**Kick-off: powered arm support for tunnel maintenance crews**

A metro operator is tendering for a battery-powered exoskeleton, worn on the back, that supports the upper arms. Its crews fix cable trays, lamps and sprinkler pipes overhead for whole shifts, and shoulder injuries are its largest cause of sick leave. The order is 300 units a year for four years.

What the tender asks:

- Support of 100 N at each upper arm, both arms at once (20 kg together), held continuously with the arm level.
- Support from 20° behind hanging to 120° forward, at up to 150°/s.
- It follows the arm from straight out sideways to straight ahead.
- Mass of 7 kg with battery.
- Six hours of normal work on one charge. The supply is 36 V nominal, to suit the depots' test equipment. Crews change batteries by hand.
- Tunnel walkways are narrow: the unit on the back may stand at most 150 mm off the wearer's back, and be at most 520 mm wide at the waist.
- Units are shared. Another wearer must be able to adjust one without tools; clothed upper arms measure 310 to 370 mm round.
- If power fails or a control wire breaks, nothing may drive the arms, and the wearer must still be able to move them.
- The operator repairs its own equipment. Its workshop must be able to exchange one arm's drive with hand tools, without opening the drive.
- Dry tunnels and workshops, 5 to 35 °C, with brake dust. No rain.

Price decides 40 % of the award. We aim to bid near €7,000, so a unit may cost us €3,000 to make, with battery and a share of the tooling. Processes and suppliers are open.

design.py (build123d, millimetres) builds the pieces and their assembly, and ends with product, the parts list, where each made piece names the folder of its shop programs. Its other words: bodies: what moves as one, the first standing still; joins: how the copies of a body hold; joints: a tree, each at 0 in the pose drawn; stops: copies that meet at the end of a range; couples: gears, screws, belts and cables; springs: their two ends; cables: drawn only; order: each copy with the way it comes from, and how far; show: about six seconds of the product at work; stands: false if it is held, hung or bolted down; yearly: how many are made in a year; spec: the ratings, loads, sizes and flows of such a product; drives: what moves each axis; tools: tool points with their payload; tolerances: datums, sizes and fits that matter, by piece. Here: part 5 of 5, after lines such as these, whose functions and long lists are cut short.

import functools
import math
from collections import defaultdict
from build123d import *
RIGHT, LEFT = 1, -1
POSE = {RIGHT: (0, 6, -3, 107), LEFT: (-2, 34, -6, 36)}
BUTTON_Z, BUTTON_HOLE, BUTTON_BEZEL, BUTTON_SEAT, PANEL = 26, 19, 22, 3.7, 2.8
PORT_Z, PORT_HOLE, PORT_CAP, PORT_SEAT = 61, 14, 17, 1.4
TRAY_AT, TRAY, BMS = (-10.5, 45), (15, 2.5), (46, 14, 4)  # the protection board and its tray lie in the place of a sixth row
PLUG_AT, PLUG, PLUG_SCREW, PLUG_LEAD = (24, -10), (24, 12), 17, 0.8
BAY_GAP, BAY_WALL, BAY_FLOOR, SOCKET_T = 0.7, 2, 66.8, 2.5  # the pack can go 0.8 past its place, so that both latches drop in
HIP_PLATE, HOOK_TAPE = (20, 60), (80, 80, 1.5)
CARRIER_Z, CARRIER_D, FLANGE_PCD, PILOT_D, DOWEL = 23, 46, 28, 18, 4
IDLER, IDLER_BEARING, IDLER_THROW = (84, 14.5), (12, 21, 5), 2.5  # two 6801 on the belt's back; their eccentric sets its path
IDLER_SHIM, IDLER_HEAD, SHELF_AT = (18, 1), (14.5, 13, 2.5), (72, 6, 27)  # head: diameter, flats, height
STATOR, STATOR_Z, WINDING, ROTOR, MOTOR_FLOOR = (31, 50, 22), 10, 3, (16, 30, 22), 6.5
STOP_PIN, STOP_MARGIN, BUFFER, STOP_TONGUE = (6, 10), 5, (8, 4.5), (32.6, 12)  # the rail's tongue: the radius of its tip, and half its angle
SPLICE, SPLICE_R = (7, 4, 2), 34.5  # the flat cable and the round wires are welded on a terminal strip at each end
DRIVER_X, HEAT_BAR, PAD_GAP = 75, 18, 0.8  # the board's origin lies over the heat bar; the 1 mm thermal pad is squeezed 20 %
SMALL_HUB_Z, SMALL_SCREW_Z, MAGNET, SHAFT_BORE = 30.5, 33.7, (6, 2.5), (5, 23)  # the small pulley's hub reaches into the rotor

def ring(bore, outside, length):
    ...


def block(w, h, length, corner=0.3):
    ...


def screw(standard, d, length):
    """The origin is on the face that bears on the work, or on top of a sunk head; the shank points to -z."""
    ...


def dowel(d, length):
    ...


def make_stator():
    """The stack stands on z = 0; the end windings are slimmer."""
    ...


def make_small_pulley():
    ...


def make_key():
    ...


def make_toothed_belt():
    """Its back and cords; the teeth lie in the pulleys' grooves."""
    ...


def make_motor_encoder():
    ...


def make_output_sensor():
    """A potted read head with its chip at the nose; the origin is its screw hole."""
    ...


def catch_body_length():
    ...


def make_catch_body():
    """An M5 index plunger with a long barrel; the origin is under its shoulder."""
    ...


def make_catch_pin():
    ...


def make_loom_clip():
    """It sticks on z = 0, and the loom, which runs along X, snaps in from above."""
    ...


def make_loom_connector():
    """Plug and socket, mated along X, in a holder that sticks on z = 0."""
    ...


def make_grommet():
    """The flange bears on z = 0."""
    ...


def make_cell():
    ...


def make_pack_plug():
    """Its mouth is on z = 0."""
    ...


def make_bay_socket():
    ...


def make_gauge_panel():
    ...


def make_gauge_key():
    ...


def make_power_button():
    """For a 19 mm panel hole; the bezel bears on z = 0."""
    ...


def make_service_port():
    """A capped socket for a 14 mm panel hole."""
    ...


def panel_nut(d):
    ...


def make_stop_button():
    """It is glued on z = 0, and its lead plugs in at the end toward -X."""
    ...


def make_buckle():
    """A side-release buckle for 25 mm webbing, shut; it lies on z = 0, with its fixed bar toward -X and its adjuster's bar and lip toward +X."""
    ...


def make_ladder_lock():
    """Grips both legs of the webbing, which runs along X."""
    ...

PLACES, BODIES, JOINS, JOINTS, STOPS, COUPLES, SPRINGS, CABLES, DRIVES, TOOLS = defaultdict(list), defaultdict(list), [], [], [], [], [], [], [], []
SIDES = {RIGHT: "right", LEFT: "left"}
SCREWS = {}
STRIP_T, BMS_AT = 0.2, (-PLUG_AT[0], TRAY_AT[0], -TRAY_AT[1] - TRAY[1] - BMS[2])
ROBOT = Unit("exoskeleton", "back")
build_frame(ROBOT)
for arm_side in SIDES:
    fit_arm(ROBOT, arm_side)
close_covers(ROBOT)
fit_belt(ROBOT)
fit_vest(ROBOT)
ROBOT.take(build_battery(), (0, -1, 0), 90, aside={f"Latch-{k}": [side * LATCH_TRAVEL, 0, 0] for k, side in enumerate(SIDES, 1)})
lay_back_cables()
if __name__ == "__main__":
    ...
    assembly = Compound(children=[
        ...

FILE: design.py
        *[at * ring(IDLER_BEARING[0] + 0.1, *IDLER_SHIM) for at in PLACES["Idler shim"]],  # Idler shim
        *[at * make_key() for at in PLACES["Key"]],  # Key
        *[at * dowel(*STOP_PIN) for at in PLACES["Stop pin"]],  # Stop pin
        *[at * ring(STOP_PIN[0], *BUFFER) for at in PLACES["Stop buffer"]],  # Stop buffer
        *[at * make_stator() for at in PLACES["Motor stator"]],  # Motor stator
        *[at * ring(*ROTOR) for at in PLACES["Motor rotor"]],  # Motor rotor
        *[at * make_small_pulley() for at in PLACES["Small pulley"]],  # Small pulley
        *[at * make_toothed_belt() for at in PLACES["Toothed belt"]],  # Toothed belt
        *[at * make_motor_encoder() for at in PLACES["Motor encoder"]],  # Motor encoder
        *[at * ring(CARRIER_D + 0.06, 50, 3) for at in PLACES["Ring magnet"]],  # Ring magnet
        *[at * make_output_sensor() for at in PLACES["Output sensor"]],  # Output sensor
        *[at * block(HEAT_BAR, 40, 1) for at in PLACES["Thermal pad"]],  # Thermal pad
        *[at * make_catch_body() for at in PLACES["Catch body"]],  # Catch body
        *[at * make_catch_pin() for at in PLACES["Catch pin"]],  # Catch pin
        *[at * make_grommet() for at in PLACES["Grommet"]],  # Grommet
        *[at * make_loom_connector() for at in PLACES["Loom connector"]],  # Loom connector
        *[at * block(*SPLICE) for at in PLACES["Splice terminal"]],  # Splice terminal
        *[at * make_loom_clip() for at in PLACES["Loom clip"]],  # Loom clip
        *[at * make_cell() for at in PLACES["Cell"]],  # Cell
        *[at * block(25, 8, STRIP_T) for at in PLACES["Nickel strip"]],  # Nickel strip
        *[at * block(8, 8, 2 * STRIP_T) for at in PLACES["Folded tab"]],  # Folded tab
        *[at * block(*HOOK_TAPE, 3) for at in PLACES["Hook tape"]],  # Hook tape
        *[at * block(*BMS) for at in PLACES["Protection board"]],  # Protection board
        *[at * make_pack_plug() for at in PLACES["Battery plug"]],  # Battery plug
        *[at * make_bay_socket() for at in PLACES["Bay socket"]],  # Bay socket
        *[at * make_gauge_panel() for at in PLACES["Charge gauge"]],  # Charge gauge
        *[at * make_gauge_key() for at in PLACES["Gauge key"]],  # Gauge key
        *[at * make_power_button() for at in PLACES["Power button"]],  # Power button
        *[at * ring(10, 18, 1.2) for at in PLACES["Button ring"]],  # Button ring
        *[at * panel_nut(BUTTON_HOLE) for at in PLACES["Button nut"]],  # Button nut
        *[at * make_service_port() for at in PLACES["Service port"]],  # Service port
        *[at * panel_nut(PORT_HOLE) for at in PLACES["Port nut"]],  # Port nut
        *[at * make_stop_button() for at in PLACES["Stop button"]],  # Stop button
        *[at * make_buckle() for at in PLACES["Buckle"]],  # Buckle
        *[at * make_ladder_lock() for at in PLACES["Ladder lock"]],  # Ladder lock
        *[at * screw("ISO7380", 2.5, 6) for at in PLACES["Button screw M2.5x6"]],  # Button screw M2.5x6
        *[at * screw("ISO7380", 3, 8) for at in PLACES["Button screw M3x8"]],  # Button screw M3x8
        *[at * screw("ISO7380", 4, 10) for at in PLACES["Button screw M4x10"]],  # Button screw M4x10
        *[at * screw("ISO7380", 4, 20) for at in PLACES["Button screw M4x20"]],  # Button screw M4x20
        *[at * screw("ISO4762", 2.5, 16) for at in PLACES["Cap screw M2.5x16"]],  # Cap screw M2.5x16
        *[at * screw("ISO4762", 2.5, 6) for at in PLACES["Cap screw M2.5x6"]],  # Cap screw M2.5x6
        *[at * screw("ISO4762", 2, 20) for at in PLACES["Cap screw M2x20"]],  # Cap screw M2x20
        *[at * screw("ISO4762", 2, 6) for at in PLACES["Cap screw M2x6"]],  # Cap screw M2x6
        *[at * screw("ISO4762", 3, 12) for at in PLACES["Cap screw M3x12"]],  # Cap screw M3x12
        *[at * screw("ISO4762", 3, 40) for at in PLACES["Cap screw M3x40"]],  # Cap screw M3x40
        *[at * screw("ISO4762", 4, 10) for at in PLACES["Cap screw M4x10"]],  # Cap screw M4x10
        *[at * screw("ISO4762", 4, 12) for at in PLACES["Cap screw M4x12"]],  # Cap screw M4x12
        *[at * screw("ISO4762", 5, 10) for at in PLACES["Cap screw M5x10"]],  # Cap screw M5x10
        *[at * screw("ISO4762", 5, 12) for at in PLACES["Cap screw M5x12"]],  # Cap screw M5x12
        *[at * screw("ISO4762", 5, 16) for at in PLACES["Cap screw M5x16"]],  # Cap screw M5x16
        *[at * screw("ISO7045", 2, 4) for at in PLACES["Pan screw M2x4"]],  # Pan screw M2x4
        *[at * screw("ISO4026", 3, 4) for at in PLACES["Set screw M3x4"]],  # Set screw M3x4
        *[at * screw("ISO4026", 3, 6) for at in PLACES["Set screw M3x6"]],  # Set screw M3x6
        *[at * screw("ISO4026", 4, 5) for at in PLACES["Set screw M4x5"]],  # Set screw M4x5
        *[at * screw("ISO10642", 2.5, 6) for at in PLACES["Sunk screw M2.5x6"]],  # Sunk screw M2.5x6
        *[at * screw("ISO10642", 2, 4) for at in PLACES["Sunk screw M2x4"]],  # Sunk screw M2x4
        *[at * screw("ISO10642", 2, 6) for at in PLACES["Sunk screw M2x6"]],  # Sunk screw M2x6
        *[at * screw("ISO10642", 2, 8) for at in PLACES["Sunk screw M2x8"]],  # Sunk screw M2x8
        *[at * screw("ISO10642", 3, 8) for at in PLACES["Sunk screw M3x8"]],  # Sunk screw M3x8
        *[at * screw("ISO10642", 3, 10) for at in PLACES["Sunk screw M3x10"]],  # Sunk screw M3x10
        *[at * screw("ISO10642", 4, 16) for at in PLACES["Sunk screw M4x16"]],  # Sunk screw M4x16
        *[at * screw("ISO10642", 4, 20) for at in PLACES["Sunk screw M4x20"]],  # Sunk screw M4x20
        *[at * screw("ISO10642", 4, 25) for at in PLACES["Sunk screw M4x25"]],  # Sunk screw M4x25
    ])

ALUMINIUM, STRONG_ALUMINIUM, GEAR_STEEL = "aluminium 6061-T6", "aluminium 7075-T6", "case-hardening steel 16MnCr5"
LIGHT, GREY, DARK, BLACK, BLUE = "#b7bbbd plastic", "#8e9396 plastic", "#4b5057 plastic", "#17181a plastic", "#2f6fd6 plastic"
BRIGHT, ANODISED, GREY_ANODISED, CLOTH = "aluminium", "#26282c anodised", "#9a9da0 anodised aluminium", "#1b1c1e fabric"
MADE = {
    "Outer shell": ("PC-ABS", LIGHT), "Inner shell": ("PC-ABS", GREY), "Wing cap": ("PA12", LIGHT), "Wing cap left": ("PA12", LIGHT),
    "Spine inlay": ("PA12", BLACK),
    "Spine core": (ALUMINIUM, BRIGHT), "Waist frame": (ALUMINIUM, BRIGHT), "Yoke plate": (STRONG_ALUMINIUM, ANODISED),
    "Yoke head": (STRONG_ALUMINIUM, ANODISED), "Truss block": (ALUMINIUM, ANODISED), "Yoke post": ("PA12", DARK),
    "Main board": ("FR4", "green"), "Driver board": ("FR4", "green"),
    "Battery case": ("PC-ABS V0", "#686d72 plastic"), "Battery face": ("PC-ABS V0", "#686d72 plastic"), "Cell holder": ("PA12", BLACK),
    "Battery bay": ("PC-ABS V0", BLACK), "Latch": ("PA12", BLUE), "Latch spring": ("stainless steel 304", "stainless steel"),
    "Ejector spring": ("stainless steel 304", "stainless steel"), "Belt stiffener": ("PP", BLACK), "Back plate": ("aluminium 5052-H32", ANODISED),
    "Hip plate": ("aluminium 5052-H32", ANODISED), "Buckle tab": ("fabric", CLOTH), "Chest webbing": ("fabric", CLOTH),
    "Waist belt": ("fabric", CLOTH), "Back pad": ("fabric", CLOTH), "Cushion": ("foam", CLOTH), "Shoulder strap": ("fabric", CLOTH),
    "Side webbing": ("fabric", CLOTH), "Lifter webbing": ("fabric", CLOTH), "Harness plate": ("aluminium 5052-H32", ANODISED),
    "Strap anchor": (ALUMINIUM, GREY_ANODISED),
    "Root block": (ALUMINIUM, BRIGHT), "Root block left": (ALUMINIUM, BRIGHT), "Root lid": ("aluminium 5052-H32", GREY_ANODISED),
    "Front ferrule": (STRONG_ALUMINIUM, BRIGHT), "Rear ferrule": (STRONG_ALUMINIUM, BRIGHT),
    "Fold knuckle": (STRONG_ALUMINIUM, BRIGHT), "Fold knuckle left": (STRONG_ALUMINIUM, BRIGHT), "Outer link": (STRONG_ALUMINIUM, ANODISED),
    "Hinge pin": ("bearing steel 100Cr6", "steel"), "Swivel pin": ("bearing steel 100Cr6", "steel"),
    "Pod bracket": (STRONG_ALUMINIUM, BRIGHT), "Pod bracket left": (STRONG_ALUMINIUM, BRIGHT), "Ribbon spool": ("PA12", BLACK),
    "Carrier cheek": (STRONG_ALUMINIUM, BRIGHT),
    "Pod body": (ALUMINIUM, BRIGHT), "Rail": (ALUMINIUM, BRIGHT), "Pod cover": ("PA12", DARK), "Pod cover left": ("PA12", DARK),
    "Motor cap": (ALUMINIUM, BRIGHT), "Cap lid": (ALUMINIUM, BRIGHT),
    "Carrier hub": (STRONG_ALUMINIUM, BRIGHT), "Planet pin": ("bearing steel 100Cr6", "steel"), "Sun shaft": (GEAR_STEEL, "steel"),
    "Planet": (GEAR_STEEL, "steel"), "Ring gear": ("alloy steel 42CrMo4", "steel"), "Clamp ring": ("aluminium 5052-H32", BRIGHT), "Gear cover": (ALUMINIUM, BRIGHT),
    "Large pulley": (STRONG_ALUMINIUM, BRIGHT), "Motor shaft": ("stainless steel 303", "stainless steel"), "Idler eccentric": (STRONG_ALUMINIUM, BRIGHT),
    "Cuff guide": (ALUMINIUM, ANODISED), "Cuff slider": (STRONG_ALUMINIUM, ANODISED), "Cuff shell": (ALUMINIUM, ANODISED),
    "Cuff wedge": (ALUMINIUM, ANODISED), "Cuff pad": ("fabric", CLOTH), "Cuff strap": ("fabric", CLOTH),
    "Ribbon anchor": ("PA12", BLACK), "Board tray": ("PA12", BLACK), "Chest loop": ("fabric", CLOTH)}


def bought(name, material, finish, grams=None, **more):
    return {"bought": name, "material": material, "finish": finish, **({"grams": grams} if grams else {}), **more}


def thread(male, d, pitch, start, end):
    return {"male": male, "d": d, "pitch": pitch, "from": list(start), "to": list(end)}


def posed(right, left=None):
    """The joints' values for these angles of root, fold, swivel and lift."""
    return {f"{name} {hinge}": angle - drawn for (side, name), angles in zip(SIDES.items(), (right, left or right))
            for hinge, angle, drawn in zip(("root", "fold", "swivel", "lift"), angles, POSE[side])}


MOTOR_NAME, GAUGE_NAME = "frameless brushless motor 50 x 22 with thermistor, 36 V 150 W, 0.78 N m rated and 2.6 N m peak", "charge gauge with test key and lamps, 36 V"
BUTTON_NAME, CATCH_NAME = "latching push button 19 mm with a ring of bare blue LEDs, contact 36 V 3 A", "index plunger M5, 3 mm pin, with spring"
BOUGHT = {
    **{name: {"bought": standard} for name, standard in SCREWS.items()},
    **{f"Bearing {size} {part} ring": {"bought": f"BEARING {size}"} for size in (686, 688, 6801) for part in ("inner", "outer")},
    "Bearing 6808 inner ring": bought("thin-section ball bearing 6808-2RS, 40 x 52 x 7", "steel", "steel", 12),
    "Bearing 6808 outer ring": bought("thin-section ball bearing 6808-2RS, 40 x 52 x 7", "steel", "steel", 21),
    "Bay screw": {"bought": "TAPPING 2.2x9.5"}, "Spool screw": {"bought": "TAPPING 2.2x6.5"}, "Insert": {"bought": "INSERT M3x5"},
    "Clinch nut M4": {"bought": "CLINCH M4"}, "Clinch nut M5": {"bought": "CLINCH M5"}, "Standoff": {"bought": "STANDOFF M3x10"},
    "Dowel": {"bought": "ISO2338 4x12"}, "Encoder magnet": {"bought": "MAGNET 6x2.5"},
    "Pad spacer": bought("spacer sleeve 4.3 x 10 x 15", "aluminium", ANODISED),
    "Harness sleeve": bought("spacer sleeve 4.3 x 8 x 4.5", "aluminium", BRIGHT),
    "Hinge needle bearing": bought("drawn cup needle bearing HK1010", "steel", "steel", 4),
    "Planet needle bearing": bought("drawn cup needle bearing HK0606", "steel", "steel", 1.5),
    "Swivel bush": bought("steel-backed PTFE bush 10 x 12 x 6", "steel", "bronze"),
    "Thrust washer": bought("PTFE-faced thrust washer 10 x 18 x 1", "bronze", "bronze"),
    "Planet shim": bought("hardened shim washer 6 x 12 x 0.4", "steel", "steel"),
    "Wave spring": bought("wave washer for 16 mm bearings, 12 x 15.8, 1.4 free and 20 N at 0.7", "spring steel", "steel", 0.1),
    "Link tube": bought("octagonal carbon fibre tube 20 x 20 x 1, 90 long", "carbon fibre", "#1d1e21 plastic", 9.5),
    "Idler shim": bought("shim ring DIN 988, 12 x 18 x 1", "steel", "steel"),
    "Key": bought("parallel key DIN 6885 A, 2 x 2 x 12", "steel C45", "steel"),
    "Stop pin": bought("hardened dowel pin ISO 8734, 6 x 10", "bearing steel 100Cr6", "steel"),
    "Stop buffer": bought("urethane sleeve 6 x 8 x 4.5", "TPU", "#c8a23a plastic"),
    "Motor stator": bought(MOTOR_NAME, "steel", "copper", 140), "Motor rotor": bought(MOTOR_NAME, "steel", "steel", 62),
    "Small pulley": bought("flanged timing pulley 3GT, 16 teeth, 8 mm bore", "aluminium", BRIGHT,
                           threads=[thread(False, 3, 0.5, (7.5, 0, SMALL_SCREW_Z), (4, 0, SMALL_SCREW_Z))]),
    "Toothed belt": bought("timing belt 378-3GT-9", "rubber CR", "black rubber", 9),
    "Motor encoder": bought("magnetic encoder board, 14 bit, SPI, 3.3 V", "FR4", "green", 2),
    "Ring magnet": bought("absolute encoder magnet ring 46 x 50 x 3", "ferrite", BLACK, 4),
    "Output sensor": bought("absolute encoder read head, SPI, 3.3 V", "plastic", BLACK, 2),
    "Thermal pad": bought("thermal gap pad 18 x 40 x 1", "silicone", "#7f9fc0 rubber"),
    "Catch body": bought(CATCH_NAME, "stainless steel", "stainless steel", threads=[thread(True, 5, 0.8, (0, 0, 0), (0, 0, -catch_body_length()))]),
    "Catch pin": bought(CATCH_NAME, "stainless steel", BLACK),
    "Grommet": bought("slit rubber grommet for a 13 mm hole", "rubber EPDM", "black rubber"),
    "Loom connector": bought("sealed in-line hybrid connector, 2 power ways of 15 A 60 V and 3 signal ways, in a self-adhesive holder", "PA6", BLACK, 12),
    "Loom clip": bought("self-adhesive cable clip for 4 mm", "PA6", BLACK),
    "Cell": bought("lithium-ion cell 18650 in a steel can, 3.6 V 3.5 Ah", "steel DC01", "#3f8f5a plastic", 47),
    "Nickel strip": bought("nickel-plated steel strip 0.2 x 8, 25 long", "steel DC01", "nickel"),
    "Splice terminal": bought("5-way weld terminal strip, from 7 mm flat cable to round wires, 10 A", "copper", "nickel"),
    "Folded tab": bought("nickel-plated steel tab 0.2 x 8, 16 long, folded double", "steel DC01", "nickel"),
    "Hook tape": bought("self-adhesive hook tape 80 x 80", "fabric", CLOTH),

    "Protection board": bought("10S lithium protection board with thermistor, 36 V 20 A", "FR4", "green", 9),
    "Battery plug": bought("blade battery connector with lead-in, 5 ways, 25 A, pack side", "PA6", BLACK, 5),
    "Bay socket": bought("blade battery connector with lead-in, 5 ways, 25 A, panel side", "PA6", BLACK, 7,
                         threads=[thread(False, 2, 0.4, (x, 0, 0), (x, 0, -SOCKET_T)) for x in (PLUG_SCREW, -PLUG_SCREW)]),
    "Charge gauge": bought(GAUGE_NAME, "PC", BLACK, 5), "Gauge key": bought(GAUGE_NAME, "PC", BLUE),
    "Power button": bought(BUTTON_NAME, "stainless steel", "stainless steel", 18, threads=[thread(True, BUTTON_HOLE, 1, (0, 0, 0), (0, 0, -24))]),
    "Button ring": bought(BUTTON_NAME, "PC", "#3d8bff plastic"),
    "Stop button": bought("latching stop button in a flat housing to glue on, with two break contacts 36 V 1 A and a 4-way socket", "PA6", "#c4221b plastic", 30),
    "Button nut": bought("panel nut M19 x 1", "brass", "nickel", threads=[thread(False, BUTTON_HOLE, 1, (0, 0, 0), (0, 0, -3))]),
    "Service port": bought("capped service socket M14, 4 ways", "PA6", "#d9dad6 plastic", 6, threads=[thread(True, PORT_HOLE, 1, (0, 0, 0), (0, 0, -18))]),
    "Port nut": bought("panel nut M14 x 1", "brass", "nickel", threads=[thread(False, PORT_HOLE, 1, (0, 0, 0), (0, 0, -3))]),
    "Buckle": bought("side-release clip with a ladder adjuster, for 25 mm webbing", "acetal (POM)", "#2b2d30 plastic"),
    "Ladder lock": bought("ladder lock clip for 25 mm webbing", "acetal (POM)", BLACK)}

product = {
    "name": "Powered arm-support exoskeleton",
    "yearly": 300,
    "pieces": {**{name: {"folder": name.lower().replace(" ", "_"), "material": material, "finish": finish} for name, (material, finish) in MADE.items()}, **BOUGHT},
    "bodies": dict(BODIES),
    # Each cheek is screwed on its hub while the holes for the planets' pins are drilled and reamed through both; they stay a pair
    "tolerances": {"together": [["Carrier hub", "Carrier cheek"]]},
    # Every screw that goes into metal is set with medium thread locker
    "joins": JOINS,
    "joints": JOINTS,
    "stops": STOPS,
    "couples": COUPLES,
    "springs": SPRINGS,
    "drives": DRIVES,
    "tools": TOOLS,
    # Supply: the pack (10 cells in series, 36 V, 3.5 Ah, 15 A, with protection board and thermistor) -> blade connector -> two wires of 1 mm2 -> main board.
    # Main board: 15 A fuse, surge clamp, a high-side switch that the push button turns on, and a 6.3 A fuse for each arm; with the button out both drives are dead.
    # Rails: 36 V (30 to 42), 12.6 A peak, to the two drivers; 5 V, 0.5 A, for the button's lamp, the service port and the 3.3 V regulator;
    # 3.3 V, 0.4 A peak, for processor, radio, CAN and motion sensor.
    # Each arm draws 4.3 A at its rated torque and speed and 6.3 A at its peak, on an empty pack. Its loom (2 x 0.5 mm2, CAN pair and enable, in thin-wall ETFE;
    # Micro-Fit 3.0 plugs, 7 A) runs to the 15 A connector on the rear tube. The pod's lead goes on from there, crosses the lift joint as a coiled flat cable,
    # 7 x 0.3 (rolled copper, two conductors of 2 x 0.15 and three of 0.3 x 0.15), and ends in round wires and a plug on the driver board.
    # The driver makes 3.3 V, 80 mA, and the 12 V of its gate drivers in two 60 V switching regulators. The enable wire runs the 12 V one directly:
    # when the main board drops it, or it breaks, the bridge is dead whatever the driver's processor does.
    # The stop button on the right shoulder strap has a break contact in each arm's enable wire; its lead of four wires runs from the main board.
    # Each driver: three phases of 1.3 mm2, 5.2 A continuous and 7 A peak, through a 10 A plug to its motor; a lead to the thermistor in the winding;
    # SPI and 3.3 V to its motor encoder and its output sensor. No brakes and no fans.
    # The service port's lead carries CAN, 5 V and ground; the button's lead its contact and its lamp.
    # Nine balance leads run from the joints between the cells to the protection board.
    "cables": CABLES,
    "order": ROBOT.steps,
    "show": [{"move": posed((-3, 18, 0, 0)), "seconds": 1.5}, {"move": posed((5, 22, 8, 130)), "seconds": 2},
             {"move": posed((-10, 0, 0, 90)), "seconds": 1.5}, {"move": posed(POSE[RIGHT], POSE[LEFT]), "seconds": 1.2}],
    "stands": False,
    "spec": {"grams": 7000, "volts": 36, "run_hours": 6, "loads": [{"on": tool["on"], "newtons": 100, "way": [0, 0, -1]} for tool in TOOLS]},
}
